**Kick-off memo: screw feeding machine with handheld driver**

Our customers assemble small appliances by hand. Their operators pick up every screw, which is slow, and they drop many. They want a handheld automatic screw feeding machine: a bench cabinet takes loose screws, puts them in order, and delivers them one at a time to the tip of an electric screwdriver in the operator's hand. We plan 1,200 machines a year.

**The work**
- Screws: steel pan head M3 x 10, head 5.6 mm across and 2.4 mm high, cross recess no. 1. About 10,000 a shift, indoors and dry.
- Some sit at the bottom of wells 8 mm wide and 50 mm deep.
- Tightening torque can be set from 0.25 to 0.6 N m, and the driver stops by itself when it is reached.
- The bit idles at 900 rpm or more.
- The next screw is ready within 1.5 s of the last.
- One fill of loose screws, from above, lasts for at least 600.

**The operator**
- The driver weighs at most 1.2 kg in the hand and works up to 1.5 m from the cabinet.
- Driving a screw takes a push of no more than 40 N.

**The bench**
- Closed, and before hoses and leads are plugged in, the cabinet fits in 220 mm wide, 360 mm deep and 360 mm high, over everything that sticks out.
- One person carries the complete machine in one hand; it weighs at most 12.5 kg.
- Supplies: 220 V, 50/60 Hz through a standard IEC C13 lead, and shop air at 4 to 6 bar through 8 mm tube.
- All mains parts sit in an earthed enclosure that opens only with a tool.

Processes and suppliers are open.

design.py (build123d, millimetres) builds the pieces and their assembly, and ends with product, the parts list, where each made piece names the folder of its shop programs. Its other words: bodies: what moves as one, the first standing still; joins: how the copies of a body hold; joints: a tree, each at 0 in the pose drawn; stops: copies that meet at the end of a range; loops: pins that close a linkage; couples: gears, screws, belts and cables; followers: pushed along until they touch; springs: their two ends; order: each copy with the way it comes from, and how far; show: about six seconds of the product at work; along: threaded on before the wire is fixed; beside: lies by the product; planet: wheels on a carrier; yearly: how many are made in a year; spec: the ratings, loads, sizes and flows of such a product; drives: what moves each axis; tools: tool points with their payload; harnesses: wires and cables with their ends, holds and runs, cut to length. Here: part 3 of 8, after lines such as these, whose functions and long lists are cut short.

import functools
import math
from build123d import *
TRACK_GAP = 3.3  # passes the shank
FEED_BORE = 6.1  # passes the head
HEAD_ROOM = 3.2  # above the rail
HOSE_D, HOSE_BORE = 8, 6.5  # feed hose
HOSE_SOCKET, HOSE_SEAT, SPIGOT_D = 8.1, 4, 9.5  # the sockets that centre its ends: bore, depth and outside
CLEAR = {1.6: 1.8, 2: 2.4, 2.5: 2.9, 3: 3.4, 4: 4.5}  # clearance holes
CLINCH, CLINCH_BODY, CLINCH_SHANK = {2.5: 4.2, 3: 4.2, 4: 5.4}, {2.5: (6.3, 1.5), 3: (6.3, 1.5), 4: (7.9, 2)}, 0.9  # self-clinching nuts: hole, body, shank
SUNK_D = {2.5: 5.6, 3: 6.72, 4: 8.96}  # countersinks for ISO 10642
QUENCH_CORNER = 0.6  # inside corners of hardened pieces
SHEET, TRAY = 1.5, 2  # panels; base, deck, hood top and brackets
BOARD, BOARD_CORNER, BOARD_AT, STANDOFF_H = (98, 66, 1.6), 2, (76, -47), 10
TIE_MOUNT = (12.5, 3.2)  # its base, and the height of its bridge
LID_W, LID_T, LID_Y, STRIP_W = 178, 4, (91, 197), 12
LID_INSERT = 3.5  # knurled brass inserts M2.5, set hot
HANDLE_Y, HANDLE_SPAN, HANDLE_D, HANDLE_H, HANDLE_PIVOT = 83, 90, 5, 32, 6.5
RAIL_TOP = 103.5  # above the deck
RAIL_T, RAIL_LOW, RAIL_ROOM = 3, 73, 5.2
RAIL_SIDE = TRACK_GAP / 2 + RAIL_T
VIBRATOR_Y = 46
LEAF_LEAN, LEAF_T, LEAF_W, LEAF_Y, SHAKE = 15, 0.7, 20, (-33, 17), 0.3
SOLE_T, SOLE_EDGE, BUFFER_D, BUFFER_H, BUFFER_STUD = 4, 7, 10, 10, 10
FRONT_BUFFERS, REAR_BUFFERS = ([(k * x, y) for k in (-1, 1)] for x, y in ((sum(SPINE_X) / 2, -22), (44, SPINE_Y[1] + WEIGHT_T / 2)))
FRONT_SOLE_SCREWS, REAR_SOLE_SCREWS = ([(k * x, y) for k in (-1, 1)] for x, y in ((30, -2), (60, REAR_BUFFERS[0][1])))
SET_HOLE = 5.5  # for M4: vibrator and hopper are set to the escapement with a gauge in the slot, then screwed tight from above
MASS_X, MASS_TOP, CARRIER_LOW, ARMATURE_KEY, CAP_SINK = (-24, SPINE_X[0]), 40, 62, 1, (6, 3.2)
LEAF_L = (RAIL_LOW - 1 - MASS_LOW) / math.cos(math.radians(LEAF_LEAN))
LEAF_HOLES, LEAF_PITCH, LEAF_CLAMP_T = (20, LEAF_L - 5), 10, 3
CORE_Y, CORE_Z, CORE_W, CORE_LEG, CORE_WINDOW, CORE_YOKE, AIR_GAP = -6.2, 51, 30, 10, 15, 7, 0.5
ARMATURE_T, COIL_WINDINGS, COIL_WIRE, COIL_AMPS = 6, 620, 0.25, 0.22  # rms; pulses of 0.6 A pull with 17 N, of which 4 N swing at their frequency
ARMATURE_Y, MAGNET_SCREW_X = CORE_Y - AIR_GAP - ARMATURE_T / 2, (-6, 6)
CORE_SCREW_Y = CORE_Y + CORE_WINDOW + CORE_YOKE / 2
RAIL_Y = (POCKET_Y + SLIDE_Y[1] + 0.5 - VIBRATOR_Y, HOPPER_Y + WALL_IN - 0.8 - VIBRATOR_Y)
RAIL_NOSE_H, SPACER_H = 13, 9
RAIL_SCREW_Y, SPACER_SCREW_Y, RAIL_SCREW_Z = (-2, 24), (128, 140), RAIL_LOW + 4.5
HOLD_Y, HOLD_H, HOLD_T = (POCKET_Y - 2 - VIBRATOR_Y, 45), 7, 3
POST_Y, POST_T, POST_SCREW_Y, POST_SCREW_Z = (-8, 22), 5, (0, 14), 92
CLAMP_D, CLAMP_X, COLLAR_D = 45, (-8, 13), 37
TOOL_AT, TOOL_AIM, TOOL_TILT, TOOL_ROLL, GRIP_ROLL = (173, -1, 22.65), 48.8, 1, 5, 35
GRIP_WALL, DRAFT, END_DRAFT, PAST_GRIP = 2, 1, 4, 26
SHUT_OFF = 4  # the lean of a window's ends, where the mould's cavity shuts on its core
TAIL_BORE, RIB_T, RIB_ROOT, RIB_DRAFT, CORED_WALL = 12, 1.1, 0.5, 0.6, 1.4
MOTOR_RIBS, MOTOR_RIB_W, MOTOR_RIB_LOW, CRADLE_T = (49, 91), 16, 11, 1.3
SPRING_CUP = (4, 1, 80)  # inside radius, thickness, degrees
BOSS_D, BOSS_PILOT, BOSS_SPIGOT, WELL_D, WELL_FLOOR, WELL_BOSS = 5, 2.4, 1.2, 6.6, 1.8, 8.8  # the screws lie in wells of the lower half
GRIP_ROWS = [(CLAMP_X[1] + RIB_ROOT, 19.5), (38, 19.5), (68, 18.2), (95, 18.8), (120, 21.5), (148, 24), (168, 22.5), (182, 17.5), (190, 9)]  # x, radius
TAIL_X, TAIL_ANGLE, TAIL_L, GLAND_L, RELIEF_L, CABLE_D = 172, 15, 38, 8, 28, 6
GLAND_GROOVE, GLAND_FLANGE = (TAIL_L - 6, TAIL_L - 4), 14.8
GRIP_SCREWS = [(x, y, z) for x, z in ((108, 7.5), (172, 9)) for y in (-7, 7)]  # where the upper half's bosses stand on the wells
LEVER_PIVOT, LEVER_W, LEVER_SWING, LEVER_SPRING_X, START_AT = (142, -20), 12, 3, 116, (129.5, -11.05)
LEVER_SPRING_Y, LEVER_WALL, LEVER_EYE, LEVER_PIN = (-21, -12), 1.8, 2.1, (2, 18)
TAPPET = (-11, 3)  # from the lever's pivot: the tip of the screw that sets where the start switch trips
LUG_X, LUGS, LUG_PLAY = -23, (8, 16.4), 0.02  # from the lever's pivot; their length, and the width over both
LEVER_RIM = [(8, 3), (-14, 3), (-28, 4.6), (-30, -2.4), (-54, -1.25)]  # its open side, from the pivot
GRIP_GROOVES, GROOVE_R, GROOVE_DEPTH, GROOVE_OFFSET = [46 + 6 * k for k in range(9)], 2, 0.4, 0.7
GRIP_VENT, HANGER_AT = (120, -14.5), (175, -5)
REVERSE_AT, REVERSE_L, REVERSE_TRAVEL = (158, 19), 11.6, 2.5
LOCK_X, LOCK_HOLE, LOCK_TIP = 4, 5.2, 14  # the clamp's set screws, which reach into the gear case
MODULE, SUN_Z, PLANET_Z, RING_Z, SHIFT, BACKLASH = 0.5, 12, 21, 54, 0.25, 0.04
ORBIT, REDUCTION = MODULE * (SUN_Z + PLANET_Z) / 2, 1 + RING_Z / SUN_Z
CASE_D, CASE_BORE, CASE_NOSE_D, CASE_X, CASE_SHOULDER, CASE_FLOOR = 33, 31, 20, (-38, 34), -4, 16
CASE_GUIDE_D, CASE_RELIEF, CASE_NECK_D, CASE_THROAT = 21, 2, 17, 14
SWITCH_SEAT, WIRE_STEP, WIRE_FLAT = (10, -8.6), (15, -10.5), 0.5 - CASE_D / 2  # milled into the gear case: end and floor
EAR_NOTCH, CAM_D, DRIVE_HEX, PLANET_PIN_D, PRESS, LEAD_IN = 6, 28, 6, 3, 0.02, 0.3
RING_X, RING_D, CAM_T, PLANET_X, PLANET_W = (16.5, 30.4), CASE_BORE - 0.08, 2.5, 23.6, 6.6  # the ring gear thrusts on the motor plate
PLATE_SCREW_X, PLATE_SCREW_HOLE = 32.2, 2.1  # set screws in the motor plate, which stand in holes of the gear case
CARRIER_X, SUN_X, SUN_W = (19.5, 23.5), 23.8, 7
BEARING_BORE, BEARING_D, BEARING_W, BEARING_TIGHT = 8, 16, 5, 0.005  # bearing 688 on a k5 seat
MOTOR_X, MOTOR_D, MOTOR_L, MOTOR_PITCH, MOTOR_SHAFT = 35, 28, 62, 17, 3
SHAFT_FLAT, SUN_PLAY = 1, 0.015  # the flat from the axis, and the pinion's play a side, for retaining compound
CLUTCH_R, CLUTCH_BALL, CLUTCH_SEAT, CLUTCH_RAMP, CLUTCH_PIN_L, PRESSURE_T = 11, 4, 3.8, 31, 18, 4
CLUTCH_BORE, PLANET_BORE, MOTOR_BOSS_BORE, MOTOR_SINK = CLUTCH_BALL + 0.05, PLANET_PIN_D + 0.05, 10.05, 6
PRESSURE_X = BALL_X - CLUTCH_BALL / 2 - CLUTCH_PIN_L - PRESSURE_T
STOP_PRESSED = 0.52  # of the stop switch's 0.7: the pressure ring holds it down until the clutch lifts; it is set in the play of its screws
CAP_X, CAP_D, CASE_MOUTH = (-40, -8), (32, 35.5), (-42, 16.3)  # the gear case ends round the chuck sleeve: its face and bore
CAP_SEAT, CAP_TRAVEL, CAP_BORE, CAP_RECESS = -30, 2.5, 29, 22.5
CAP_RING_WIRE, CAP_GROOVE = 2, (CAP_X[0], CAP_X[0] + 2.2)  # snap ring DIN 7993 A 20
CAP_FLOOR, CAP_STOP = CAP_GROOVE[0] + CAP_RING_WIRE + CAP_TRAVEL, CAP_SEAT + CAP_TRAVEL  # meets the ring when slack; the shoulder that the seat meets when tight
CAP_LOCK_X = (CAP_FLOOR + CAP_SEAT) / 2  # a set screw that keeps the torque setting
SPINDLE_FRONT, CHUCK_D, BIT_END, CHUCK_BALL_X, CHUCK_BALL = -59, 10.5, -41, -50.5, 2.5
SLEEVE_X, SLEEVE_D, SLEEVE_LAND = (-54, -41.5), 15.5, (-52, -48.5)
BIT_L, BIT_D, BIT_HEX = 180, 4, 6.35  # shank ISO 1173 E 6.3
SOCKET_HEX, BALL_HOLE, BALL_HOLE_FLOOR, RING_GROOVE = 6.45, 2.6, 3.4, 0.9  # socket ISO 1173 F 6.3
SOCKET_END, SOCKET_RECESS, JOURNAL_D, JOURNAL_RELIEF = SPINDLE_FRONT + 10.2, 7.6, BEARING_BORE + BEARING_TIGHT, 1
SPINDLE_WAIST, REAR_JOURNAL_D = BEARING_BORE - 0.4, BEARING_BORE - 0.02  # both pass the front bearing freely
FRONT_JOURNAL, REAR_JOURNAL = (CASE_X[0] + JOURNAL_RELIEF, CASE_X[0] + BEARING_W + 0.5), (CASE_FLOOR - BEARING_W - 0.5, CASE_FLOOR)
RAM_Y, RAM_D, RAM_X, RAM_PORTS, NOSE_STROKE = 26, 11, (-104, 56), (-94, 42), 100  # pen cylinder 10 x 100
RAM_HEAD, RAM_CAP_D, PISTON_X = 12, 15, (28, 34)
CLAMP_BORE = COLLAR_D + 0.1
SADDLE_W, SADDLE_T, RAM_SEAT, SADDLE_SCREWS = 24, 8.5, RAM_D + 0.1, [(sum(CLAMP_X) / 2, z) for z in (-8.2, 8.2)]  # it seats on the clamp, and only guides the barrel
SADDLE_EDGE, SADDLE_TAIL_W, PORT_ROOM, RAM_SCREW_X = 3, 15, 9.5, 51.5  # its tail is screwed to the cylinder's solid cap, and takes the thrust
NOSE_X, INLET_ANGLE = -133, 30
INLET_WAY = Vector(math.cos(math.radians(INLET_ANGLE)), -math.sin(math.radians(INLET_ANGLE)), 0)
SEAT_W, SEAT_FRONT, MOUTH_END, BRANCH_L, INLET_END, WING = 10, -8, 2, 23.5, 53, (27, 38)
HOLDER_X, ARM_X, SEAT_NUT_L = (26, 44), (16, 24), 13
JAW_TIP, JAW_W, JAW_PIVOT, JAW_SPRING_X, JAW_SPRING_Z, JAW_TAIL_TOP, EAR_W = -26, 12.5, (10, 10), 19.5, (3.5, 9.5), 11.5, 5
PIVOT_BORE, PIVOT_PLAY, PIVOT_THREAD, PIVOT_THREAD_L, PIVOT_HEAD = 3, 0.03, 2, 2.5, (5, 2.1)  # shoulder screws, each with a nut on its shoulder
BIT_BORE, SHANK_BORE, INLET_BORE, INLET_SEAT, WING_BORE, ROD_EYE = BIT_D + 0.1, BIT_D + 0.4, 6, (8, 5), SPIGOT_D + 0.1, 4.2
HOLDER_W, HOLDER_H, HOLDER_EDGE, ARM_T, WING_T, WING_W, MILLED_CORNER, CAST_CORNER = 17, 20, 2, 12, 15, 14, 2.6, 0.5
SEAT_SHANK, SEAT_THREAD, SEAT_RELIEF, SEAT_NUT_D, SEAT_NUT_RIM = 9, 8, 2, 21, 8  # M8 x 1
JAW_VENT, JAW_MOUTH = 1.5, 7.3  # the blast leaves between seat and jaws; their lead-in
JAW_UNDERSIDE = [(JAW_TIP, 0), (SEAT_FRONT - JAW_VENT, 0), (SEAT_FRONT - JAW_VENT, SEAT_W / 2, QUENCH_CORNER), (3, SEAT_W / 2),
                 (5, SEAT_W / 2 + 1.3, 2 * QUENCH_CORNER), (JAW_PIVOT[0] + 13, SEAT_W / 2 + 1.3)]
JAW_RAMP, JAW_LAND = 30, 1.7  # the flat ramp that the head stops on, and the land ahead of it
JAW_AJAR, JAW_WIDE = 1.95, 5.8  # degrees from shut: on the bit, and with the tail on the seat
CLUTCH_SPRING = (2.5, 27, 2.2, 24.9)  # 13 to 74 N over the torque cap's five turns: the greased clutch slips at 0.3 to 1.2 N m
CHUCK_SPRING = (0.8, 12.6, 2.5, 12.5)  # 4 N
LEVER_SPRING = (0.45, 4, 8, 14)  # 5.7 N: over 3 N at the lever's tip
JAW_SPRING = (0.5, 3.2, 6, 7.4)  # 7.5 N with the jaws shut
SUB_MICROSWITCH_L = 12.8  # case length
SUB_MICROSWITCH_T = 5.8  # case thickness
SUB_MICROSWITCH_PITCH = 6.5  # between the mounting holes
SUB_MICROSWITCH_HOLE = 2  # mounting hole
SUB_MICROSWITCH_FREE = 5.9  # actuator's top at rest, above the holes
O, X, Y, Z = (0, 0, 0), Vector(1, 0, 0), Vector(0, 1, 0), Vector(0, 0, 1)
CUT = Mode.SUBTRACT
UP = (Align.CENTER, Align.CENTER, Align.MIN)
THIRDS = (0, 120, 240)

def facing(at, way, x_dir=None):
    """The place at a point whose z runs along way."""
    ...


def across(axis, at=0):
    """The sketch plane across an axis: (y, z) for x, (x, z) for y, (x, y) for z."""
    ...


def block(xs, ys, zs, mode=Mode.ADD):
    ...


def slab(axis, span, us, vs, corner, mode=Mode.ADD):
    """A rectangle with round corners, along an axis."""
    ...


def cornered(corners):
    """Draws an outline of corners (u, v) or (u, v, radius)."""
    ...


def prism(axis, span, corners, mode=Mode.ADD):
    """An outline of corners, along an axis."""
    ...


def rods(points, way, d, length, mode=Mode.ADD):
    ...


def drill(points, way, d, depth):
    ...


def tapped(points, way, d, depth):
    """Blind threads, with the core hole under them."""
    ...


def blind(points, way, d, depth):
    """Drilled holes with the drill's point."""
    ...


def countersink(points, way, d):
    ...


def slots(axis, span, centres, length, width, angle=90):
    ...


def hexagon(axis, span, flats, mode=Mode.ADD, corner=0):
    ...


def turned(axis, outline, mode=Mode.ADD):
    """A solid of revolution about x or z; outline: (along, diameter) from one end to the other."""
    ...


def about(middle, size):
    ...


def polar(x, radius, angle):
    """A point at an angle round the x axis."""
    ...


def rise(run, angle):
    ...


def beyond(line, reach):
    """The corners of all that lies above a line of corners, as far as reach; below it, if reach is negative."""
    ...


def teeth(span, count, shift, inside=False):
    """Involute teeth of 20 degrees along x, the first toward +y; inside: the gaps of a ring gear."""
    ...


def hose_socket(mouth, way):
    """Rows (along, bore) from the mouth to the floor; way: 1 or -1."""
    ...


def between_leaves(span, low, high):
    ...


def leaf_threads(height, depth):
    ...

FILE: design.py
def sole(buffers, fixings):
    with BuildPart() as plate:
        slab("z", (0, SOLE_T), *[(min(row) - SOLE_EDGE, max(row) + SOLE_EDGE) for row in zip(*buffers, *fixings)], 3)
        drill(fixings, Z, SET_HOLE, SOLE_T)
        drill(buffers, Z, CLEAR[4], SOLE_T)
        countersink(buffers, Z, SUNK_D[4])
    return plate.part


def make_front_sole():
    return sole(FRONT_BUFFERS, FRONT_SOLE_SCREWS)


def make_rear_sole():
    return sole(REAR_BUFFERS, REAR_SOLE_SCREWS)


def make_rail_carrier():
    with BuildPart() as carrier:
        between_leaves(about(0, LEAF_W), CARRIER_LOW, RAIL_LOW)
        block(about(0, TRACK_GAP), (RAIL_SCREW_Y[0] - 4.5, RAIL_SCREW_Y[1] + 4.5), (RAIL_LOW, RAIL_LOW + SPACER_H))  # sets the rail's gap
        leaf_threads(LEAF_HOLES[1], 5.5)
        drill([(-TRACK_GAP / 2, y, RAIL_SCREW_Z) for y in RAIL_SCREW_Y], X, CLEAR[3], TRACK_GAP)
        drill([(0, ARMATURE_Y, RAIL_LOW)], -Z, CLEAR[3], RAIL_LOW - CARRIER_LOW)
        drill([(0, ARMATURE_Y, RAIL_LOW)], -Z, *CAP_SINK)
        block(about(0, LEAF_W), about(ARMATURE_Y, ARMATURE_T + 0.1), (CARRIER_LOW, CARRIER_LOW + ARMATURE_KEY), CUT)  # keys the armature
    return carrier.part


def make_leaf_spring():
    with BuildPart() as leaf:
        slab("y", (0, LEAF_T), about(0, LEAF_W), (LEAF_HOLES[0] - 5, LEAF_L), 1)
        drill([(x, 0, z) for x in about(0, LEAF_PITCH) for z in LEAF_HOLES], Y, CLEAR[3], LEAF_T)
    return leaf.part


def make_leaf_clamp():
    with BuildPart() as clamp:
        slab("y", (0, LEAF_CLAMP_T), about(0, LEAF_W), about(0, 10), 1)
        drill([(x, 0, 0) for x in about(0, LEAF_PITCH)], Y, CLEAR[3], LEAF_CLAMP_T)
    return clamp.part


def make_armature():
    with BuildPart() as armature:
        block(about(0, CORE_W), about(0, ARMATURE_T), (CORE_Z - 6 - CARRIER_LOW, ARMATURE_KEY))
        tapped([(0, 0, ARMATURE_KEY)], -Z, 3, 6.5)
    return armature.part


def make_magnet_core():
    with BuildPart() as core:
        block(about(0, CORE_W), (0, CORE_WINDOW + CORE_YOKE), about(0, CORE_LEG))
        for k in (-1, 1):
            block((k * CORE_LEG / 2, k * CORE_LEG), (0, CORE_WINDOW), about(0, CORE_LEG), CUT)
        drill([(x, CORE_SCREW_Y - CORE_Y, -CORE_LEG / 2) for x in MAGNET_SCREW_X], Z, CLEAR[3], CORE_LEG)
    return core.part


def make_coil_bobbin():
    with BuildPart() as bobbin:
        slab("y", (1, CORE_WINDOW), about(0, CORE_LEG + 1.8), about(0, CORE_LEG + 1.8), 1)
        for y in (1, CORE_WINDOW - 0.8):
            slab("y", (y, y + 0.8), about(0, 2 * CORE_LEG - 0.4), about(0, 2 * CORE_LEG - 0.4), 2)
        block(about(0, CORE_LEG + 0.1), (0, CORE_WINDOW), about(0, CORE_LEG + 0.1), CUT)
    return bobbin.part


def make_magnet_coil():
    with BuildPart() as coil:
        span = (1.8, CORE_WINDOW - 0.8)
        slab("y", span, about(0, 2 * CORE_LEG - 1), about(0, 2 * CORE_LEG - 1), 4.6)
        slab("y", span, about(0, CORE_LEG + 1.8), about(0, CORE_LEG + 1.8), 1, CUT)
    return coil.part


def rail_strip():
    """From x = 0 to RAIL_T, with its top edge on z = 0."""
    low, step = RAIL_LOW - RAIL_TOP, 6 - VIBRATOR_Y
    prism("x", (0, RAIL_T), [(RAIL_Y[0], 0), (RAIL_Y[0], -RAIL_NOSE_H), (step, -RAIL_NOSE_H, 5), (step + 24, low), (RAIL_Y[1], low), (RAIL_Y[1], 0)])


RAIL_HOLES = [(0, y, RAIL_SCREW_Z - RAIL_TOP) for y in RAIL_SCREW_Y + SPACER_SCREW_Y]


def make_left_rail():
    with BuildPart() as rail:
        rail_strip()
        drill(RAIL_HOLES, X, CLEAR[3], RAIL_T)
        countersink(RAIL_HOLES, X, SUNK_D[3])
    return rail.part


def make_right_rail():
    with BuildPart() as rail:
        rail_strip()
        drill(RAIL_HOLES + [(0, y, POST_SCREW_Z - RAIL_TOP) for y in POST_SCREW_Y], X, 3, RAIL_T)
    return rail.part


def make_rail_spacer():
    with BuildPart() as spacer:
        pitch = SPACER_SCREW_Y[1] - SPACER_SCREW_Y[0]
        block(about(0, TRACK_GAP), (-5, pitch + 5), about(0, SPACER_H))
        drill([(-TRACK_GAP / 2, y, 0) for y in (0, pitch)], X, CLEAR[3], TRACK_GAP)
    return spacer.part


def make_hold_down():
    with BuildPart() as bar:
        prism("x", about(0, HOLD_T), [(HOLD_Y[0], 0), (HOLD_Y[1] - 4, 0), (HOLD_Y[1], 1.5), (HOLD_Y[1], HOLD_H), (HOLD_Y[0] + 2, HOLD_H)])
        drill([(-HOLD_T / 2, y, HOLD_H / 2) for y in POST_SCREW_Y], X, CLEAR[2.5], HOLD_T)
    return bar.part


def make_hold_down_post():
    with BuildPart() as post:
        out, low, top = RAIL_SIDE + POST_T, POST_SCREW_Z - RAIL_TOP - 6, HEAD_ROOM + HOLD_H
        prism("y", POST_Y, [(RAIL_SIDE, low), (out, low), (out, top), (HOLD_T / 2, top), (HOLD_T / 2, HEAD_ROOM + 0.5), (RAIL_SIDE, HEAD_ROOM + 0.5)])
        slots("x", (RAIL_SIDE, out), [(y, POST_SCREW_Z - RAIL_TOP) for y in POST_SCREW_Y], 6.4, CLEAR[3])  # sets the room above the heads
        drill([(0, y, HEAD_ROOM + HOLD_H / 2) for y in POST_SCREW_Y], X, 2.5, out)
    return post.part


# ================================================================ driver
TAIL = Pos(TAIL_X, 0, 0) * Rot(0, 0, TAIL_ANGLE)


@functools.cache
def grip_body(wall):
    """The upper half of the grip's outer form, or of the room that lies a wall inside it."""
    rows = [(x, r - wall) for x, r in GRIP_ROWS[:-2]] + [(GRIP_ROWS[-2][0] - 0.5 * wall, GRIP_ROWS[-2][1] - 0.85 * wall), (GRIP_ROWS[-1][0] - wall, GRIP_ROWS[-1][1] - 0.3 * wall)]
    collar, shoulder, lean = COLLAR_D / 2 - wall, rows[0][0] + 0.7 * wall, rise(1, END_DRAFT)
    with BuildPart() as body:
        with BuildSketch() as section:
            with BuildLine():
                first = (shoulder + lean, rows[0][1])
                mouth = [(CASE_SHOULDER, CASE_D / 2), (CASE_SHOULDER + lean * (GRIP_WALL - wall), collar)][:1 + (wall < GRIP_WALL)]
                Polyline(rows[-1], (rows[-1][0] + lean * rows[-1][1], 0), (CASE_SHOULDER, 0), *mouth, (shoulder, collar), first)
                Spline(first, *rows[1:])
            make_face()
            fillet(section.vertices().sort_by_distance(Vector((shoulder, collar) if wall < GRIP_WALL else first))[0], RIB_ROOT)
        revolve(axis=Axis.X, revolution_arc=180)
    return body.part


def grip_radius(x):
    return max(point.Z for point, _ in grip_body(0).find_intersection_points(Axis((x, 0, 0), Z)))


def tail_body(rows):
    """The upper half of the cable tail; rows: (along, diameter) or (along, diameter, radius)."""
    with BuildPart() as tail:
        with BuildSketch():
            cornered([(rows[0][0], 0), (rows[-1][0], 0), *[(s, d / 2, *radius) for s, d, *radius in rows[::-1]]])
        revolve(axis=Axis.X, revolution_arc=180)
    return TAIL * tail.part


def posts(points, d, high=PAST_GRIP, draft=RIB_DRAFT, corner=0, mode=Mode.ADD):
    """Posts that grow from these points toward the wall; with the draft reversed, the holes in them."""
    for x, y, low in points:
        with BuildPart(mode=Mode.PRIVATE) as post:
            with Locations((x, y, low)):
                Cone(d / 2, d / 2 + rise(high - low, draft), high - low, align=UP)
            if corner:
                fillet(post.edges().sort_by(Axis.Z)[0], corner)
        add(post.part, mode=mode)


def rib(xs, ys, low=0):
    """A rib that grows from a height above the parting toward the wall."""
    with BuildPart(mode=Mode.PRIVATE) as web:
        block(xs, ys, (low, PAST_GRIP))
        draft(web.faces().filter_by(Axis.Z, reverse=True), across("z", low), -RIB_DRAFT)
    add(web.part)


START_PEGS, LEVER_WINDOW = [(x, START_AT[1], SUB_MICROSWITCH_T / 2) for x in about(START_AT[0], SUB_MICROSWITCH_PITCH)], LEVER_W / 2 + 0.3
LEVER_NOTCH = ((111, LEVER_PIVOT[0] + 9), (-30, LEVER_PIVOT[1] + 5.5), LEVER_WINDOW)
SLIDER_NOTCH = (about(REVERSE_AT[0], 4.6 + REVERSE_TRAVEL), (REVERSE_AT[1], 30), 1.7)
WIRE_NOTCH = ((CLAMP_X[1] - 2, CLAMP_X[1] + 4), (1.2 - COLLAR_D / 2, 0), 2.5)  # the stop switch's wires pass


def notch(xs, ys, high, lean=DRAFT, corner=RIB_ROOT, mode=CUT):
    """An opening that stands on the parting."""
    with BuildPart(mode=Mode.PRIVATE) as opening:
        block(xs, ys, (0, high))
        draft(opening.faces().filter_by(Axis.Z, reverse=True), Plane.XY, lean)
        if corner:
            fillet(opening.edges().group_by(Axis.Z)[-1].filter_by(Axis.Y), corner)
    add(opening.part, mode=mode)


def cores(points, d, corner=0):
    """Cores the posts that end at these points down to the wall."""
    with BuildPart(mode=Mode.PRIVATE) as pins:
        posts(points, d, draft=-RIB_DRAFT)
        add(grip_body(CORED_WALL), mode=Mode.INTERSECT)
        if corner:
            fillet(pins.faces().filter_by(GeomType.REVOLUTION).edges(), corner)
    add(pins.part, mode=CUT)


def grip_half(boss_d, boss_ends):
    lean, (front, rear), gland = rise(GRIP_WALL, END_DRAFT), GLAND_GROOVE, GLAND_FLANGE + 0.2
    with BuildPart() as inside:
        for x in MOTOR_RIBS:
            rib(about(x, RIB_T), about(0, MOTOR_RIB_W), low=MOTOR_RIB_LOW)
        drill([(MOTOR_X, 0, 0)], X, MOTOR_D + 0.2, MOTOR_L)
        posts(boss_ends, boss_d, corner=RIB_ROOT)
        posts([(*LEVER_PIVOT, LEVER_WINDOW)], LEVER_PIN[0] + 2 * RIB_T)
        for x, y, z in START_PEGS:  # hold the start switch between them
            rib(about(x, CRADLE_T), about(y - 1, 5), low=z)
        with BuildSketch(*map(Plane, START_PEGS)):  # pegs in its holes
            SlotOverall(SUB_MICROSWITCH_HOLE - 0.05, CRADLE_T, rotation=90)
        extrude(amount=0.4 - SUB_MICROSWITCH_T / 2, taper=RIB_DRAFT)
        centre = (LEVER_SPRING_X, LEVER_SPRING_Y[1] - math.sqrt(SPRING_CUP[0]**2 - (LEVER_SPRING[1] / 2)**2) + 0.03)
        with BuildSketch():  # the lever's spring centres itself in a curved rib
            with BuildLine(mode=Mode.PRIVATE) as bow:
                CenterArc(centre, SPRING_CUP[0] + SPRING_CUP[1] / 2, 90 - SPRING_CUP[2] / 2, SPRING_CUP[2])
            SlotArc(bow.edge(), SPRING_CUP[1])
        extrude(amount=PAST_GRIP, taper=-RIB_DRAFT)
        for x in about(REVERSE_AT[0], REVERSE_L + 0.5):  # cradle of the reverse switch
            rib(about(x, CRADLE_T), (REVERSE_AT[1] - 5.2, REVERSE_AT[1] + 6))
        add(grip_body(GRIP_WALL / 2), mode=Mode.INTERSECT)
    with BuildPart() as half:
        add(grip_body(0))
        add(tail_body([(8, 22), (TAIL_L - lean, 17), (TAIL_L, TAIL_BORE)]))
        fillet(half.edges(Select.NEW).filter_by(lambda edge: edge.center().Z > 1), 2 * RIB_ROOT)
        posts([(*HANGER_AT, 15)], 5.3, 23, -DRAFT)  # eye for a balancer's bail
        fillet(half.edges(Select.NEW), RIB_ROOT)
        for x in GRIP_GROOVES:  # deepest opposite the lever, they run out toward the sides
            with Locations(facing((x, -GROOVE_OFFSET, 0), X, -Z)):
                Torus(grip_radius(x) + GROOVE_OFFSET + GROOVE_R - GROOVE_DEPTH, GROOVE_R, mode=CUT)
        add(grip_body(GRIP_WALL), mode=CUT)
        add(tail_body([(4, 18), (front - lean, 13.5), (front, gland, RIB_ROOT), (rear, gland, RIB_ROOT), (rear + lean, TAIL_BORE), (TAIL_L, TAIL_BORE)]), mode=CUT)
        notch(*LEVER_NOTCH, SHUT_OFF)
        add(inside.part)
        lining = max(half.faces(), key=lambda face: len(face.inner_wires())).edges()
        fillet([root for root in half.edges(Select.NEW) if root in lining], RIB_ROOT)
        pin_end = LEVER_PIN[1] / 2 + 0.1
        drill([(*LEVER_PIVOT, 0)], Z, LEVER_PIN[0], pin_end)
        cores([(*LEVER_PIVOT, pin_end)], LEVER_PIN[0] - 0.3)
        posts([(LOCK_X, 0, CASE_D / 2 - 1)], LOCK_HOLE, draft=DRAFT, mode=CUT)
        drill([(*HANGER_AT, 20)], Z, 2, 4)
        notch(*WIRE_NOTCH)
        with BuildSketch(Plane(TAIL * Pos((front + rear) / 2, 0, 5))) as eye:  # keys the gland against turning
            SlotOverall(7, 3, rotation=90)
        extrude(eye.sketch, amount=7, taper=-DRAFT, mode=CUT)
        notch(about(REVERSE_AT[0], REVERSE_L + 0.2), (REVERSE_AT[1] - 4.1, REVERSE_AT[1] + 0.1), 2.05, corner=0)
        notch(*SLIDER_NOTCH, SHUT_OFF)
    return half.part


def make_upper_housing():
    with BuildPart() as half:
        add(grip_half(BOSS_D, GRIP_SCREWS))
        cores(GRIP_SCREWS, BOSS_PILOT, RIB_ROOT)
        with BuildSketch(Plane.XY.offset(12)) as vent:
            with Locations(GRIP_VENT):
                SlotOverall(4, 1.5, rotation=90)
        extrude(vent.sketch, amount=8, taper=-DRAFT, mode=CUT)
    return half.part


def make_lower_housing():
    ends = [(x, y, -z - BOSS_SPIGOT) for x, y, z in GRIP_SCREWS]
    with BuildPart() as half:
        add(grip_half(WELL_BOSS, ends))
        posts(ends, WELL_BOSS, 0)  # the wells reach past the parting
        drill(ends, Z, BOSS_D + 0.2, BOSS_SPIGOT)  # the upper half's bosses enter, and locate it
        fillet(half.faces(Select.LAST).filter_by(Axis.Z).sort_by(SortBy.AREA)[:len(ends)].edges(), RIB_ROOT)
        drill(ends, Z, 3.2, BOSS_SPIGOT + WELL_FLOOR)
        posts([(x, y, WELL_FLOOR - z) for x, y, z in GRIP_SCREWS], WELL_D, corner=RIB_ROOT, mode=CUT)
        mirror(about=Plane.XY, mode=Mode.REPLACE)
    return half.part


def lever_body(wall):
    """The lever's outer form, or the room that lies a wall inside it, carried on past its open side."""
    (tail, _), (tip, _), past, lean = LEVER_RIM[0], LEVER_RIM[-1], 5 + wall, rise(12, DRAFT)
    with BuildPart() as body:
        prism("z", about(0, LEVER_W - 2 * wall), [(tip - lean / 2 + wall, past), (tip + lean / 2 + wall, wall - 7.5, 5 - wall), (-14, wall - 9.5, 100), (tail - lean - wall, wall - 7, 4 - wall), (tail - wall, past)])
        draft(body.faces().filter_by(Axis.Z), across("y"), 2 * DRAFT)
        fillet([edge for k in (0, -1) for edge in body.faces().sort_by(Axis.Z)[k].edges() if edge.center().Y < past - 1], 3 - wall)
    return body.part


def lever_moulding():
    x, y = LEVER_SPRING_X - LEVER_PIVOT[0], LEVER_SPRING_Y[0] - LEVER_PIVOT[1]
    (left, right), lean, boss = about(x, RIB_T), rise(14, RIB_DRAFT), facing((TAPPET[0], 0, 0), -Y)
    with BuildPart() as room:
        add(lever_body(LEVER_WALL))
        prism("z", about(0, LEVER_W), [(left, y), (left - lean, y - 14), (right + lean, y - 14), (right, y)], CUT)  # a rib under the spring
        fillet(room.edges(Select.LAST).filter_by(lambda edge: abs(edge.center().X - x) < RIB_T and edge.center().Y < y - 0.1), RIB_ROOT)
        block((left, right), (y, y + 2.5), about(0, 2.8), CUT)  # enters the spring
        with Locations(boss):
            Cone(BOSS_D / 2 - lean, BOSS_D / 2, 14, align=UP, mode=CUT)
        fillet(room.edges(Select.LAST).filter_by(lambda edge: abs(edge.center().X - TAPPET[0]) < BOSS_D and edge.center().Y < -5), RIB_ROOT)
    with BuildPart() as pilot:
        Cone(BOSS_PILOT / 2, BOSS_PILOT / 2 - lean, 7.8, align=UP)
        fillet(pilot.edges().sort_by(Axis.Z)[-1], RIB_ROOT)
    with BuildPart() as lever:
        with BuildSketch(across("y")):  # two lugs: at rest the spring holds them against the inside of the housing
            with Locations((LUG_X, 0)):
                RectangleRounded(*LUGS, 1)
        extrude(amount=-5, taper=-2 * DRAFT)
        add(Pos(*LEVER_PIVOT).inverse() * grip_body(GRIP_WALL + LUG_PLAY), mode=Mode.INTERSECT)
        mirror(about=Plane.XY)
        add(lever_body(0))
        add([room.part, boss * pilot.part], mode=CUT)
        prism("z", about(0, LUGS[1] + 2), beyond(LEVER_RIM, 10), CUT)
    return lever.part


def make_start_lever():
    with BuildPart() as lever:
        add(lever_moulding())
        drill([(0, 0, -LEVER_W)], Z, LEVER_EYE, 2 * LEVER_W)
        drill([(TAPPET[0], 0, 0)], -Y, 3, LEVER_W)
    return lever.part


STOP_X = PRESSURE_X + PRESSURE_T + SUB_MICROSWITCH_FREE - STOP_PRESSED


def make_gear_case():
    with BuildPart() as case:
        (front, rear), seat, neck = CASE_X, BEARING_D - BEARING_TIGHT, CASE_SHOULDER - CASE_RELIEF
        (face, mouth), root = CASE_MOUTH, CASE_NOSE_D - CAP_RING_WIRE
        turned("x", [(face, CASE_NOSE_D - 1.2), (face + 0.6, CASE_NOSE_D), (CAP_GROOVE[0], CASE_NOSE_D), (CAP_GROOVE[0], root), (CAP_GROOVE[1], root), (CAP_GROOVE[1], CASE_NOSE_D),
                     (CAP_STOP - CASE_RELIEF, CASE_NOSE_D), (CAP_STOP - CASE_RELIEF, root), (CAP_STOP, root), (CAP_STOP, CASE_GUIDE_D),  # M20 x 1
                     (neck, CASE_GUIDE_D), (neck, CASE_NECK_D), (CASE_SHOULDER, CASE_NECK_D), (CASE_SHOULDER, CASE_D), (rear, CASE_D)])
        turned("x", [(face, mouth), (front, mouth), (front + LEAD_IN, seat), (front + BEARING_W, seat), (front + BEARING_W, CASE_THROAT),
                     (CASE_FLOOR - BEARING_W, CASE_THROAT), (CASE_FLOOR - BEARING_W, seat), (CASE_FLOOR - LEAD_IN, seat), (CASE_FLOOR, seat + 2 * LEAD_IN),
                     (CASE_FLOOR, CAM_D), (RING_X[0] - 0.1, CAM_D), (RING_X[0] - 0.1, CASE_BORE), (rear - LEAD_IN, CASE_BORE), (rear, CASE_BORE + 2 * LEAD_IN)], CUT)
        drill([polar(CASE_SHOULDER, CLUTCH_R, a) for a in THIRDS], X, CLUTCH_BORE, CASE_FLOOR - CASE_SHOULDER)
        for k in (-1, 1):
            blind([(LOCK_X, 0, k * CASE_D / 2)], -Z * k, LOCK_HOLE, CASE_D / 2 - LOCK_TIP - 0.42)
            drill([(PLATE_SCREW_X, 0, 0)], Z * k, PLATE_SCREW_HOLE, CASE_D)
        drill([(STOP_X, 0, z) for z in about(0, SUB_MICROSWITCH_PITCH)], -Y, 1.6, CASE_D)
        for end, floor in (SWITCH_SEAT, WIRE_STEP):  # the stop switch lies here, and its wires climb out
            slab("y", (-CASE_D / 2, floor), (CASE_SHOULDER - 2, end), about(0, SUB_MICROSWITCH_L + 0.2), MILLED_CORNER, CUT)
        block((CASE_SHOULDER, rear), (-CASE_D / 2, WIRE_FLAT), about(0, 10), CUT)
    return case.part


def make_motor_plate():
    with BuildPart() as plate:
        face, pilot = RING_X[1], CASE_BORE - 0.04
        turned("x", [(face, CASE_BORE - 0.4), (face + 0.4, pilot), (CASE_X[1], pilot), (CASE_X[1], CASE_D - 1), (MOTOR_X, CASE_D - 1)])
        for k in (-1, 1):
            tapped([(PLATE_SCREW_X, 0, k * pilot / 2)], -Z * k, 2, 4)
        drill([(MOTOR_X, 0, 0)], -X, MOTOR_BOSS_BORE, MOTOR_X - face)
        holes = [(face, y, 0) for y in about(0, MOTOR_PITCH)]
        drill(holes, X, CLEAR[2.5], MOTOR_X - face)
        countersink(holes, X, MOTOR_SINK)
    return plate.part


def make_sun_pinion():
    with BuildPart() as pinion:
        teeth((0, SUN_W), SUN_Z, SHIFT)
        with BuildSketch(Plane.YZ):  # fits the shaft's flat
            Circle(MOTOR_SHAFT / 2 + SUN_PLAY)
            with Locations((SHAFT_FLAT + SUN_PLAY, 0)):
                Rectangle(MOTOR_SHAFT, MOTOR_SHAFT, align=(Align.MIN, Align.CENTER), mode=CUT)
        extrude(amount=SUN_W, mode=CUT)
    return pinion.part


def make_planet():
    with BuildPart() as planet:
        teeth((0, PLANET_W), PLANET_Z, -SHIFT)
        drill([(0, 0, 0)], X, PLANET_BORE, PLANET_W)
    return planet.part


def make_ring_gear():
    with BuildPart() as ring:
        length = RING_X[1] - RING_X[0]
        rods([(0, 0, 0)], X, RING_D, length)
        teeth((0, length), RING_Z, -SHIFT, inside=True)
        drill([(0, 0, 0)], X, CAM_D + 0.3, PLANET_X - RING_X[0] - 0.5)
        with Locations(*[Rot(a, 0, 0) * Pos(CAM_T / 2, CASE_BORE / 2, 0) for a in THIRDS]):
            Box(CAM_T, 6, EAR_NOTCH, mode=CUT)  # the cam's ears
    return ring.part


def make_clutch_cam():
    with BuildPart() as cam:
        with Locations(*[Rot(a, 0, 0) * Pos(CAM_T / 2, CASE_BORE / 2, 0) for a in THIRDS]):
            Box(CAM_T, 6, EAR_NOTCH - 0.2)
        rods([(0, 0, 0)], X, CAM_D, CAM_T)
        rods([(0, 0, 0)], X, CASE_BORE - 0.4, CAM_T, Mode.INTERSECT)
        drill([(0, 0, 0)], X, 12, CAM_T)
        with Locations(*[facing(polar(0, CLUTCH_R, a), X) for a in THIRDS]):  # the balls climb the flanks of these seats
            Cone(CLUTCH_SEAT / 2, 0, rise(CLUTCH_SEAT / 2, CLUTCH_RAMP), align=UP, mode=CUT)
    return cam.part

def make_planet_carrier():
    with BuildPart() as carrier:
        turned("x", [(CASE_FLOOR, CHUCK_D), (CARRIER_X[0], CHUCK_D), (CARRIER_X[0], 24), (CARRIER_X[1], 24)])
        hexagon("x", (CASE_FLOOR, CARRIER_X[1]), DRIVE_HEX, CUT)
        drill([polar(CARRIER_X[1], ORBIT, a) for a in THIRDS], -X, PLANET_PIN_D - PRESS, CARRIER_X[1] - CARRIER_X[0])
    return carrier.part


def make_spindle():
    with BuildPart() as spindle:
        ring, shoulder = SLEEVE_LAND[0], CASE_X[0]
        turned("x", [(SPINDLE_FRONT, CHUCK_D - 1), (SPINDLE_FRONT + 0.5, CHUCK_D), (ring - RING_GROOVE, CHUCK_D), (ring - RING_GROOVE, CHUCK_D - 0.8), (ring, CHUCK_D - 0.8), (ring, CHUCK_D),
                     (shoulder - 2, CHUCK_D), (shoulder - 2, 12.8), (shoulder - 0.5, 12.8), (shoulder - 0.5, CHUCK_D), (shoulder, CHUCK_D),
                     (shoulder, SPINDLE_WAIST), (FRONT_JOURNAL[0], SPINDLE_WAIST), (FRONT_JOURNAL[0], JOURNAL_D), (FRONT_JOURNAL[1], JOURNAL_D), (FRONT_JOURNAL[1] + 1, SPINDLE_WAIST),
                     (REAR_JOURNAL[0] - 1, SPINDLE_WAIST), (REAR_JOURNAL[0], REAR_JOURNAL_D), (CASE_FLOOR - LEAD_IN, REAR_JOURNAL_D), (CASE_FLOOR, BEARING_BORE - 2 * LEAD_IN)])
        hexagon("x", (CASE_FLOOR, CARRIER_X[1] - 0.3), DRIVE_HEX + 2 * PRESS)
        blind([(SPINDLE_FRONT, 0, 0)], X, SOCKET_HEX - 0.05, BIT_END - SPINDLE_FRONT)
        hexagon("x", (SPINDLE_FRONT, SOCKET_END), SOCKET_HEX, CUT, QUENCH_CORNER)
        drill([(SOCKET_END, 0, 0)], X, SOCKET_RECESS, BIT_END - SOCKET_END)  # takes the broach's chips
        blind([(CHUCK_BALL_X, 0, CHUCK_D / 2)], -Z, BALL_HOLE, CHUCK_D / 2 - BALL_HOLE_FLOOR)  # what the point leaves keeps the ball out of the empty socket
    return spindle.part


def make_chuck_sleeve():
    with BuildPart() as sleeve:
        front, rear = SLEEVE_X
        turned("x", [(front, SLEEVE_D - 1), (front + 0.5, SLEEVE_D), (rear - 0.5, SLEEVE_D), (rear, SLEEVE_D - 0.6)])
        turned("x", [(front, 13), (SLEEVE_LAND[0], 13), (SLEEVE_LAND[0], CHUCK_D + 0.15), (SLEEVE_LAND[1], CHUCK_D + 0.15), (SLEEVE_LAND[1], 13), (rear, 13)], CUT)
    return sleeve.part


def make_pressure_ring():
    with BuildPart() as ring:
        rods([(0, 0, 0)], X, 28, PRESSURE_T)
        drill([(0, 0, 0)], X, CASE_GUIDE_D + 0.15, PRESSURE_T)
    return ring.part


def make_torque_cap():
    with BuildPart() as cap:
        front, rear = CAP_X
        turned("x", [(front, CAP_D[0] - 2), (front + 1, CAP_D[0]), (rear, CAP_D[1])])
        turned("x", [(front, CAP_RECESS), (CAP_FLOOR, CAP_RECESS), (CAP_FLOOR, CASE_NOSE_D), (CAP_SEAT, CASE_NOSE_D), (CAP_SEAT, CAP_BORE), (rear, CAP_BORE)], CUT)  # M20 x 1
        drill([(CAP_LOCK_X, 0, 0)], -Z, 3, CAP_D[1])
    return cap.part


def make_bit():
    with BuildPart() as bit:
        groove = CHUCK_BALL_X - BIT_END
        hexagon("x", (-25, 0), BIT_HEX, corner=QUENCH_CORNER)
        turned("x", [(-25, BIT_D), (-23, 7.4), (groove - 2, 7.4), (groove - 1, 4.8), (groove + 1, 4.8), (groove + 2, 7.4), (-0.8, 7.4), (0, 5.8)], Mode.INTERSECT)
        turned("x", [(-BIT_L, 1.2), (2.8 - BIT_L, BIT_D), (-25, BIT_D)])
        with Locations(*[Rot(a, 0, 0) * Pos(-BIT_L, 0.3, 0.3) * Rot(0, -8, 8) for a in range(0, 360, 90)]):
            Box(20, 3, 3, align=(Align.CENTER, Align.MIN, Align.MIN), mode=CUT)  # cross point no. 1
    return bit.part


LOCK_WAYS = [polar(0, 1, a + GRIP_ROLL) for a in (90, 270)]


def make_driver_clamp():
    with BuildPart() as clamp:
        rods([(CLAMP_X[0], 0, 0)], X, CLAMP_D, CLAMP_X[1] - CLAMP_X[0])
        heel = polar(0, CLAMP_D / 2, 270 + TOOL_ROLL)[1:]  # the tool lies on this flat
        prism("x", CLAMP_X, [heel, (RAM_Y, heel[1] + rise(RAM_Y - heel[0], TOOL_ROLL), 6), (RAM_Y, SADDLE_W / 2), (0, SADDLE_W / 2)])
        fillet(clamp.edges().filter_by(Axis.X).sort_by_distance((LOCK_X, COLLAR_D / 2, SADDLE_W / 2))[0], 2 * MILLED_CORNER)
        drill([(CLAMP_X[0], 0, 0)], X, CLAMP_BORE, CLAMP_D)
        drill([(CLAMP_X[0], RAM_Y, 0)], X, RAM_SEAT, CLAMP_D)
        tapped([(x, RAM_Y, z) for x, z in SADDLE_SCREWS], -Y, 3, 5.5)
        for way in LOCK_WAYS:
            drill([(LOCK_X, 0, 0)], way, 5, CLAMP_D)
    return clamp.part


def make_cylinder_saddle():
    with BuildPart() as saddle:
        prism("x", (CLAMP_X[0], RAM_X[1]), [(0, -SADDLE_W / 2), (SADDLE_T, -SADDLE_W / 2, SADDLE_EDGE), (SADDLE_T, SADDLE_W / 2, SADDLE_EDGE), (0, SADDLE_W / 2)])
        side = [*[(x, SADDLE_W / 2) for x in CLAMP_X], (CLAMP_X[1] + 8, SADDLE_TAIL_W / 2, 10), (RAM_X[1], SADDLE_TAIL_W / 2, SADDLE_EDGE)]
        prism("y", (0, SADDLE_T), [(x, k * z, *radius) for k in (-1, 1) for x, z, *radius in side[::-k]], Mode.INTERSECT)
        block((CLAMP_X[1], RAM_X[1]), (0, RAM_HEAD / 2), about(0, SADDLE_W), CUT)
        drill([(RAM_PORTS[1], 0, 0)], Y, PORT_ROOM, SADDLE_T)
        drill([(RAM_SCREW_X, 0, 0)], Y, CLEAR[3], SADDLE_T)
        drill([(CLAMP_X[0], 0, 0)], X, RAM_SEAT, CLAMP_D)
        drill([(x, 0, z) for x, z in SADDLE_SCREWS], Y, CLEAR[3], SADDLE_T)
        drill([(x, SADDLE_T, z) for x, z in SADDLE_SCREWS], -Y, *CAP_SINK)
    return saddle.part


# ================================================================ nose
def along_inlet(t, aside=0):
    point = INLET_WAY * t + Z.cross(INLET_WAY) * aside
    return point.X, point.Y


def make_nose_holder():
    with BuildPart() as holder:
        (front, rear), side = HOLDER_X, HOLDER_W / 2
        slab("x", HOLDER_X, about(0, HOLDER_W), about(0, HOLDER_H), HOLDER_EDGE)
        prism("z", about(0, ARM_T), [(ARM_X[0], 8), (front, 8, MILLED_CORNER), (front, 0), (rear, 0), (rear, side), (front + 10, side, MILLED_CORNER), (front + 10, 13),
                                     (ARM_X[1], 19, MILLED_CORNER), (ARM_X[1], RAM_Y), (ARM_X[0], RAM_Y)])  # round inside corners
        rods([(ARM_X[0], RAM_Y, 0)], X, ARM_T, ARM_X[1] - ARM_X[0])
        toe, heel = along_inlet(WING[0], -WING_W / 2), along_inlet(WING[1], WING_W / 2)
        prism("z", about(0, WING_T), [(front, 0), (front, toe[1] + rise(front - toe[0], 90 - INLET_ANGLE)), (*toe, 1.5), (*along_inlet(WING[1], -WING_W / 2), 1.5), heel,
                                      (heel[0], -side, MILLED_CORNER), (rear, -side), (rear, 0)])
        drill([(front, 0, 0)], X, SEAT_SHANK, rear - front)
        drill([(ARM_X[0], RAM_Y, 0)], X, ROD_EYE, ARM_X[1] - ARM_X[0])
        drill([INLET_WAY * BRANCH_L], INLET_WAY, WING_BORE, INLET_END)
        drill([INLET_WAY * (sum(WING) / 2)], Z, 3, WING_T)
    return holder.part


def spring_pocket(floor, way):
    with BuildPart(mode=Mode.PRIVATE) as pocket:
        Cylinder(JAW_SPRING[1] / 2 + CAST_CORNER, 4, align=UP)
        fillet(pocket.edges().sort_by(Axis.Z)[0], CAST_CORNER)
    add(facing((JAW_SPRING_X, 0, floor), way) * pocket.part, mode=CUT)


def jaw_seat_casting():
    """The head as it is cast, without the shank."""
    with BuildPart() as head:
        block((SEAT_FRONT, HOLDER_X[0]), about(0, SEAT_W), about(0, SEAT_W))
        fillet(head.edges().filter_by(Axis.Y).group_by(Axis.X)[0], QUENCH_CORNER)
        prism("z", about(0, SEAT_W), [along_inlet(t, k * SEAT_W / 2) for t, k in ((0, -1), (BRANCH_L, -1), (BRANCH_L, 1), (0, 1))])
        with BuildSketch(Plane.XZ):  # ears for the jaws
            with Locations((JAW_PIVOT[0], 0)):
                SlotCenterToCenter(2 * JAW_PIVOT[1], 7, rotation=90)
        extrude(amount=EAR_W / 2, both=True)
        fillet([edge for face in head.faces().filter_by(Axis.Z) for root in face.inner_wires() for edge in root.edges()], CAST_CORNER)
        for k in (-1, 1):
            spring_pocket(k * JAW_SPRING_Z[0], Z * k)
    return head.part


def make_jaw_seat():
    with BuildPart() as seat:
        add(jaw_seat_casting())
        (front, rear), shank, root = HOLDER_X, SEAT_SHANK - 0.04, SEAT_THREAD - 1.5
        end = rear + SEAT_NUT_L
        turned("x", [(front, shank), (rear - SEAT_RELIEF, shank), (rear - SEAT_RELIEF, root), (rear, root), (rear, SEAT_THREAD), (end - 0.75, SEAT_THREAD), (end, root)])
        drill([(SEAT_FRONT, 0, 0)], X, BIT_BORE, end - SEAT_FRONT)
        blind([(end, 0, 0)], -X, SHANK_BORE, end - front)
        blind([(SEAT_FRONT, 0, 0)], X, FEED_BORE, MOUTH_END - SEAT_FRONT)
        blind([INLET_WAY * BRANCH_L], -INLET_WAY, INLET_BORE, BRANCH_L)
        blind([INLET_WAY * BRANCH_L], -INLET_WAY, *INLET_SEAT)
        drill([(JAW_PIVOT[0], -EAR_W / 2, k * JAW_PIVOT[1]) for k in (-1, 1)], Y, PIVOT_BORE, EAR_W)
    return seat.part


def jaw_casting():
    """The upper jaw, shut; the lower one is the same piece turned over."""
    heel, tail, foot = JAW_UNDERSIDE[1][0], JAW_UNDERSIDE[-1][0], JAW_TIP + JAW_LAND
    with BuildPart() as channel:  # it ends in a flat ramp, so the head pushes the jaw straight the way it opens
        turned("x", [(JAW_TIP, FEED_BORE), (heel - 2.5, FEED_BORE), (heel, JAW_MOUTH)])
        prism("y", about(0, JAW_W), [(foot, 0), (heel, 0), (heel, rise(heel - foot, JAW_RAMP))], Mode.INTERSECT)
    with BuildPart() as jaw:
        prism("y", about(0, JAW_W), [*JAW_UNDERSIDE, (tail, JAW_TAIL_TOP), (17, JAW_TAIL_TOP, QUENCH_CORNER), (15.5, 14), (2, 14), (-3, 10, 2 * QUENCH_CORNER), (-12, 8), (JAW_TIP, 3.2)])
        prism("z", (0, 14), [(JAW_TIP, -3), (-12, -JAW_W / 2), (tail, -JAW_W / 2), (tail, JAW_W / 2), (-12, JAW_W / 2), (JAW_TIP, 3)], Mode.INTERSECT)
        turned("x", [(JAW_TIP, 7), (-2, 30), (0, 40), (tail, 40)], Mode.INTERSECT)
        add(channel.part, mode=CUT)
        drill([(JAW_TIP, 0, 0)], X, TRACK_GAP, heel - JAW_TIP)
        slab("z", (SEAT_W / 2, 14), about(JAW_PIVOT[0], 10), about(0, EAR_W + 0.3), 0.8, CUT)
        spring_pocket(JAW_SPRING_Z[1], -Z)
    return jaw.part


def make_jaw():
    with BuildPart() as jaw:
        add(jaw_casting())
        drill([(JAW_PIVOT[0], -JAW_W / 2, JAW_PIVOT[1])], Y, PIVOT_BORE, JAW_W)
        drill([(JAW_SPRING_X, 0, JAW_SPRING_Z[1])], Z, 2, 4)
    return jaw.part


def make_inlet_tube():
    with BuildPart() as tube:
        end, tip, shank = INLET_END - BRANCH_L, 0.1 - INLET_SEAT[1], INLET_SEAT[0] - 0.1
        turned("z", [(tip, shank), (0, shank), (0, SPIGOT_D), (end - 0.2, SPIGOT_D), (end, SPIGOT_D - 0.4)])
        turned("z", [*hose_socket(end, -1), (end - HOSE_SEAT, HOSE_BORE + 0.3), (end - HOSE_SEAT - 2, INLET_BORE), (tip, INLET_BORE)], CUT)
    return tube.part


def make_seat_nut():
    with BuildPart() as nut:
        turned("x", [(0, SEAT_NUT_D - 2), (1, SEAT_NUT_D), (SEAT_NUT_RIM - 1, SEAT_NUT_D), (SEAT_NUT_RIM, SEAT_NUT_D - 2), (SEAT_NUT_RIM, 12), (SEAT_NUT_L - 0.5, 12), (SEAT_NUT_L, 11)])
        drill([(0, 0, 0)], X, SEAT_THREAD, SEAT_NUT_L)
    return nut.part


# ================================================================ standard parts
HEADS = {"ISO7045": {1.6: (3.2, 1.3), 2: (4, 1.6), 2.5: (5, 2.1), 3: (5.6, 2.4), 4: (8, 3.1)}, "ISO7380": {2.5: (4.7, 1.4), 4: (7.6, 2.2)},
         "ISO4762": {2: (3.8, 2), 3: (5.5, 3), 4: (7, 4)}, "ISO10642": {d: (head, 0) for d, head in SUNK_D.items()}, "TAPPING": {2.9: (5.5, 2.4)}}  # diameter, height


def pan_head(d, head, high):
    return [(0, d), (0, head), (0.45 * high, head), (0.8 * high, 0.82 * head), (high, 0.55 * head)]


def cross_recess(d, head, high):
    for size in ((0.5 * head, 0.22 * d), (0.22 * d, 0.5 * head)):
        block(about(0, size[0]), about(0, size[1]), (0.35 * high, high), CUT)


@functools.cache
def make_screw(standard, d, length):
    with BuildPart() as screw:
        head, high = HEADS[standard][d] if standard in HEADS else (d, 0)
        shank = [(-length, 0.76 * d), (0.12 * d - length, d)]
        pan = pan_head(d, head, high)
        turned("z", shank + {"ISO7045": pan, "TAPPING": pan, "ISO4026": [(0, d)], "ISO10642": [((d - head) / 2, d), (0, head)],
                             "ISO7380": [(0, d), (0, head), (0.2 * high, head), (0.65 * high, 0.76 * head), (high, 0.45 * head)],
                             "ISO4762": [(0, d), (0, head), (0.9 * high, head), (high, 0.9 * head)]}[standard])
        if standard in ("ISO7045", "TAPPING"):
            cross_recess(d, head, high)
        else:
            hexagon("z", (high - 0.4 * d, high), d * (0.8 if standard == "ISO4762" else 0.5), CUT)
    return screw.part


def make_jaw_pivot_screw():
    with BuildPart() as screw:
        (head, high), shoulder, tip = PIVOT_HEAD, PIVOT_BORE - PIVOT_PLAY, -JAW_W - PIVOT_THREAD_L
        turned("z", [(tip, PIVOT_THREAD - 0.5), (tip + 0.25, PIVOT_THREAD), (-JAW_W, PIVOT_THREAD), (-JAW_W, shoulder), *pan_head(shoulder, head, high)])
        cross_recess(PIVOT_THREAD, head, high)
    return screw.part


def make_nut(high=3.2, d=4, flats=7):
    with BuildPart() as nut:
        hexagon("z", (0, high), flats)
        turned("z", [(0, flats), (0.4, flats + 1.2), (high - 0.4, flats + 1.2), (high, flats)], Mode.INTERSECT)
        drill([(0, 0, 0)], Z, d, high)
    return nut.part


def make_lid_insert():
    with BuildPart() as insert:
        rods([O], -Z, LID_INSERT, LID_T)
        drill([O], -Z, 2.5, LID_T)
    return insert.part


def make_clinch_nut(d):
    with BuildPart() as nut:
        body, high = CLINCH_BODY[d]
        turned("z", [(-CLINCH_SHANK, CLINCH[d]), (0, CLINCH[d]), (0, body), (high, body)])
        drill([(0, 0, high)], -Z, d, high + CLINCH_SHANK)
    return nut.part


def make_sleeve(bore, d, length):
    """A washer, a bearing's ring, or the room of a coil spring."""
    with BuildPart() as sleeve:
        Cylinder(d / 2, length, align=UP)
        Cylinder(bore / 2, length, align=UP, mode=CUT)
    return sleeve.part


def make_dowel(d, length):
    with BuildPart() as dowel:
        Cylinder(d / 2, length, align=UP)
        chamfer(dowel.edges().filter_by(GeomType.CIRCLE), d / 10)
    return dowel.part


def make_ball(d):
    with BuildPart() as ball:
        Sphere(d / 2)
    return ball.part


def make_panel_nut(d, flats, high):
    with BuildPart() as nut:
        hexagon("z", (-SHEET - high, -SHEET), flats)
        drill([(0, 0, -SHEET)], -Z, d, high)
    return nut.part


def make_standoff():
    with BuildPart() as standoff:
        hexagon("z", (0, STANDOFF_H), 5.5)
        drill([(0, 0, 0)], Z, 3, STANDOFF_H)
    return standoff.part


def make_snap_ring(shaft, wire):
    with BuildPart() as ring:
        Torus(shaft / 2, wire / 2)
        block((0, shaft), about(0, 2 * wire), about(0, 2 * wire), CUT)
    return ring.part


def make_grommet(hole, bore, panel, flange):
    with BuildPart() as grommet:
        turned("z", [(-panel - 2, flange - 1.5), (-panel - 1, flange), (-panel, flange), (-panel, hole), (0, hole), (0, flange), (1, flange), (2, flange - 1.5)])
        drill([(0, 0, 2)], -Z, bore, panel + 4)
    return grommet.part


def make_tie_mount():
    with BuildPart() as mount:
        size, high = TIE_MOUNT
        slab("z", (0, 1), about(0, size), about(0, size), 1.5)
        block(about(0, 6), about(0, 5), (1, high))
        block(about(0, 3.2), about(0, 5), (1, high - 1), CUT)
    return mount.part


def coil_spring(sizes, fitted):
    wire, outside, _, _ = sizes
    return make_sleeve(outside - 2 * wire, outside, fitted)


def make_clutch_spring():
    return coil_spring(CLUTCH_SPRING, PRESSURE_X - CAP_SEAT)


def make_chuck_spring():
    return coil_spring(CHUCK_SPRING, CASE_X[0] - 2 - SLEEVE_LAND[1])


def make_lever_spring():
    return coil_spring(LEVER_SPRING, LEVER_SPRING_Y[1] - LEVER_SPRING_Y[0])


JAW_SPRING_L = JAW_SPRING_Z[1] - JAW_SPRING_Z[0] - rise(JAW_SPRING_X + 1.6 - JAW_PIVOT[0], JAW_AJAR)


def make_jaw_spring():
    return coil_spring(JAW_SPRING, JAW_SPRING_L)


# ================================================================ bought units
def make_hinge_leaf(hinge, side):
    """Open flat on z = 0 with the pin along y; the leaf at -x has the outer knuckles and the pin."""
    length, width, t, knuckle, hole_x, hole_y, hole = hinge
    with BuildPart() as leaf:
        slab("z", (0, t), (side * (knuckle / 2 + 0.2), side * width / 2), about(0, length), t / 2)
        for span in [(-length / 2, -length / 6), (length / 6, length / 2)] if side < 0 else [about(0, length / 3 - 0.15)]:
            block((0, side * knuckle), span, (0, t))
            rods([(0, span[0], knuckle / 2)], Y, knuckle, span[1] - span[0])
        rods([(0, -length / 2, knuckle / 2)], Y, knuckle - 2 * t + 0.06 * (side > 0), length, CUT if side > 0 else Mode.ADD)
        drill([(side * hole_x, k * hole_y, 0) for k in (-1, 1)], Z, hole, t)
    return leaf.part


def make_handle_mount():
    with BuildPart() as mount:
        slab("z", (0, 11), about(0, 9), about(0, 9), 1.5)
        block(about(0, HANDLE_D + 0.1), (-5, HANDLE_D / 2), (2, 11), CUT)
        rods([(-5.5, 0, HANDLE_PIVOT)], X, 2, 11)
        rods([(0, 0, 0)], -Z, 4, 8)
    return mount.part
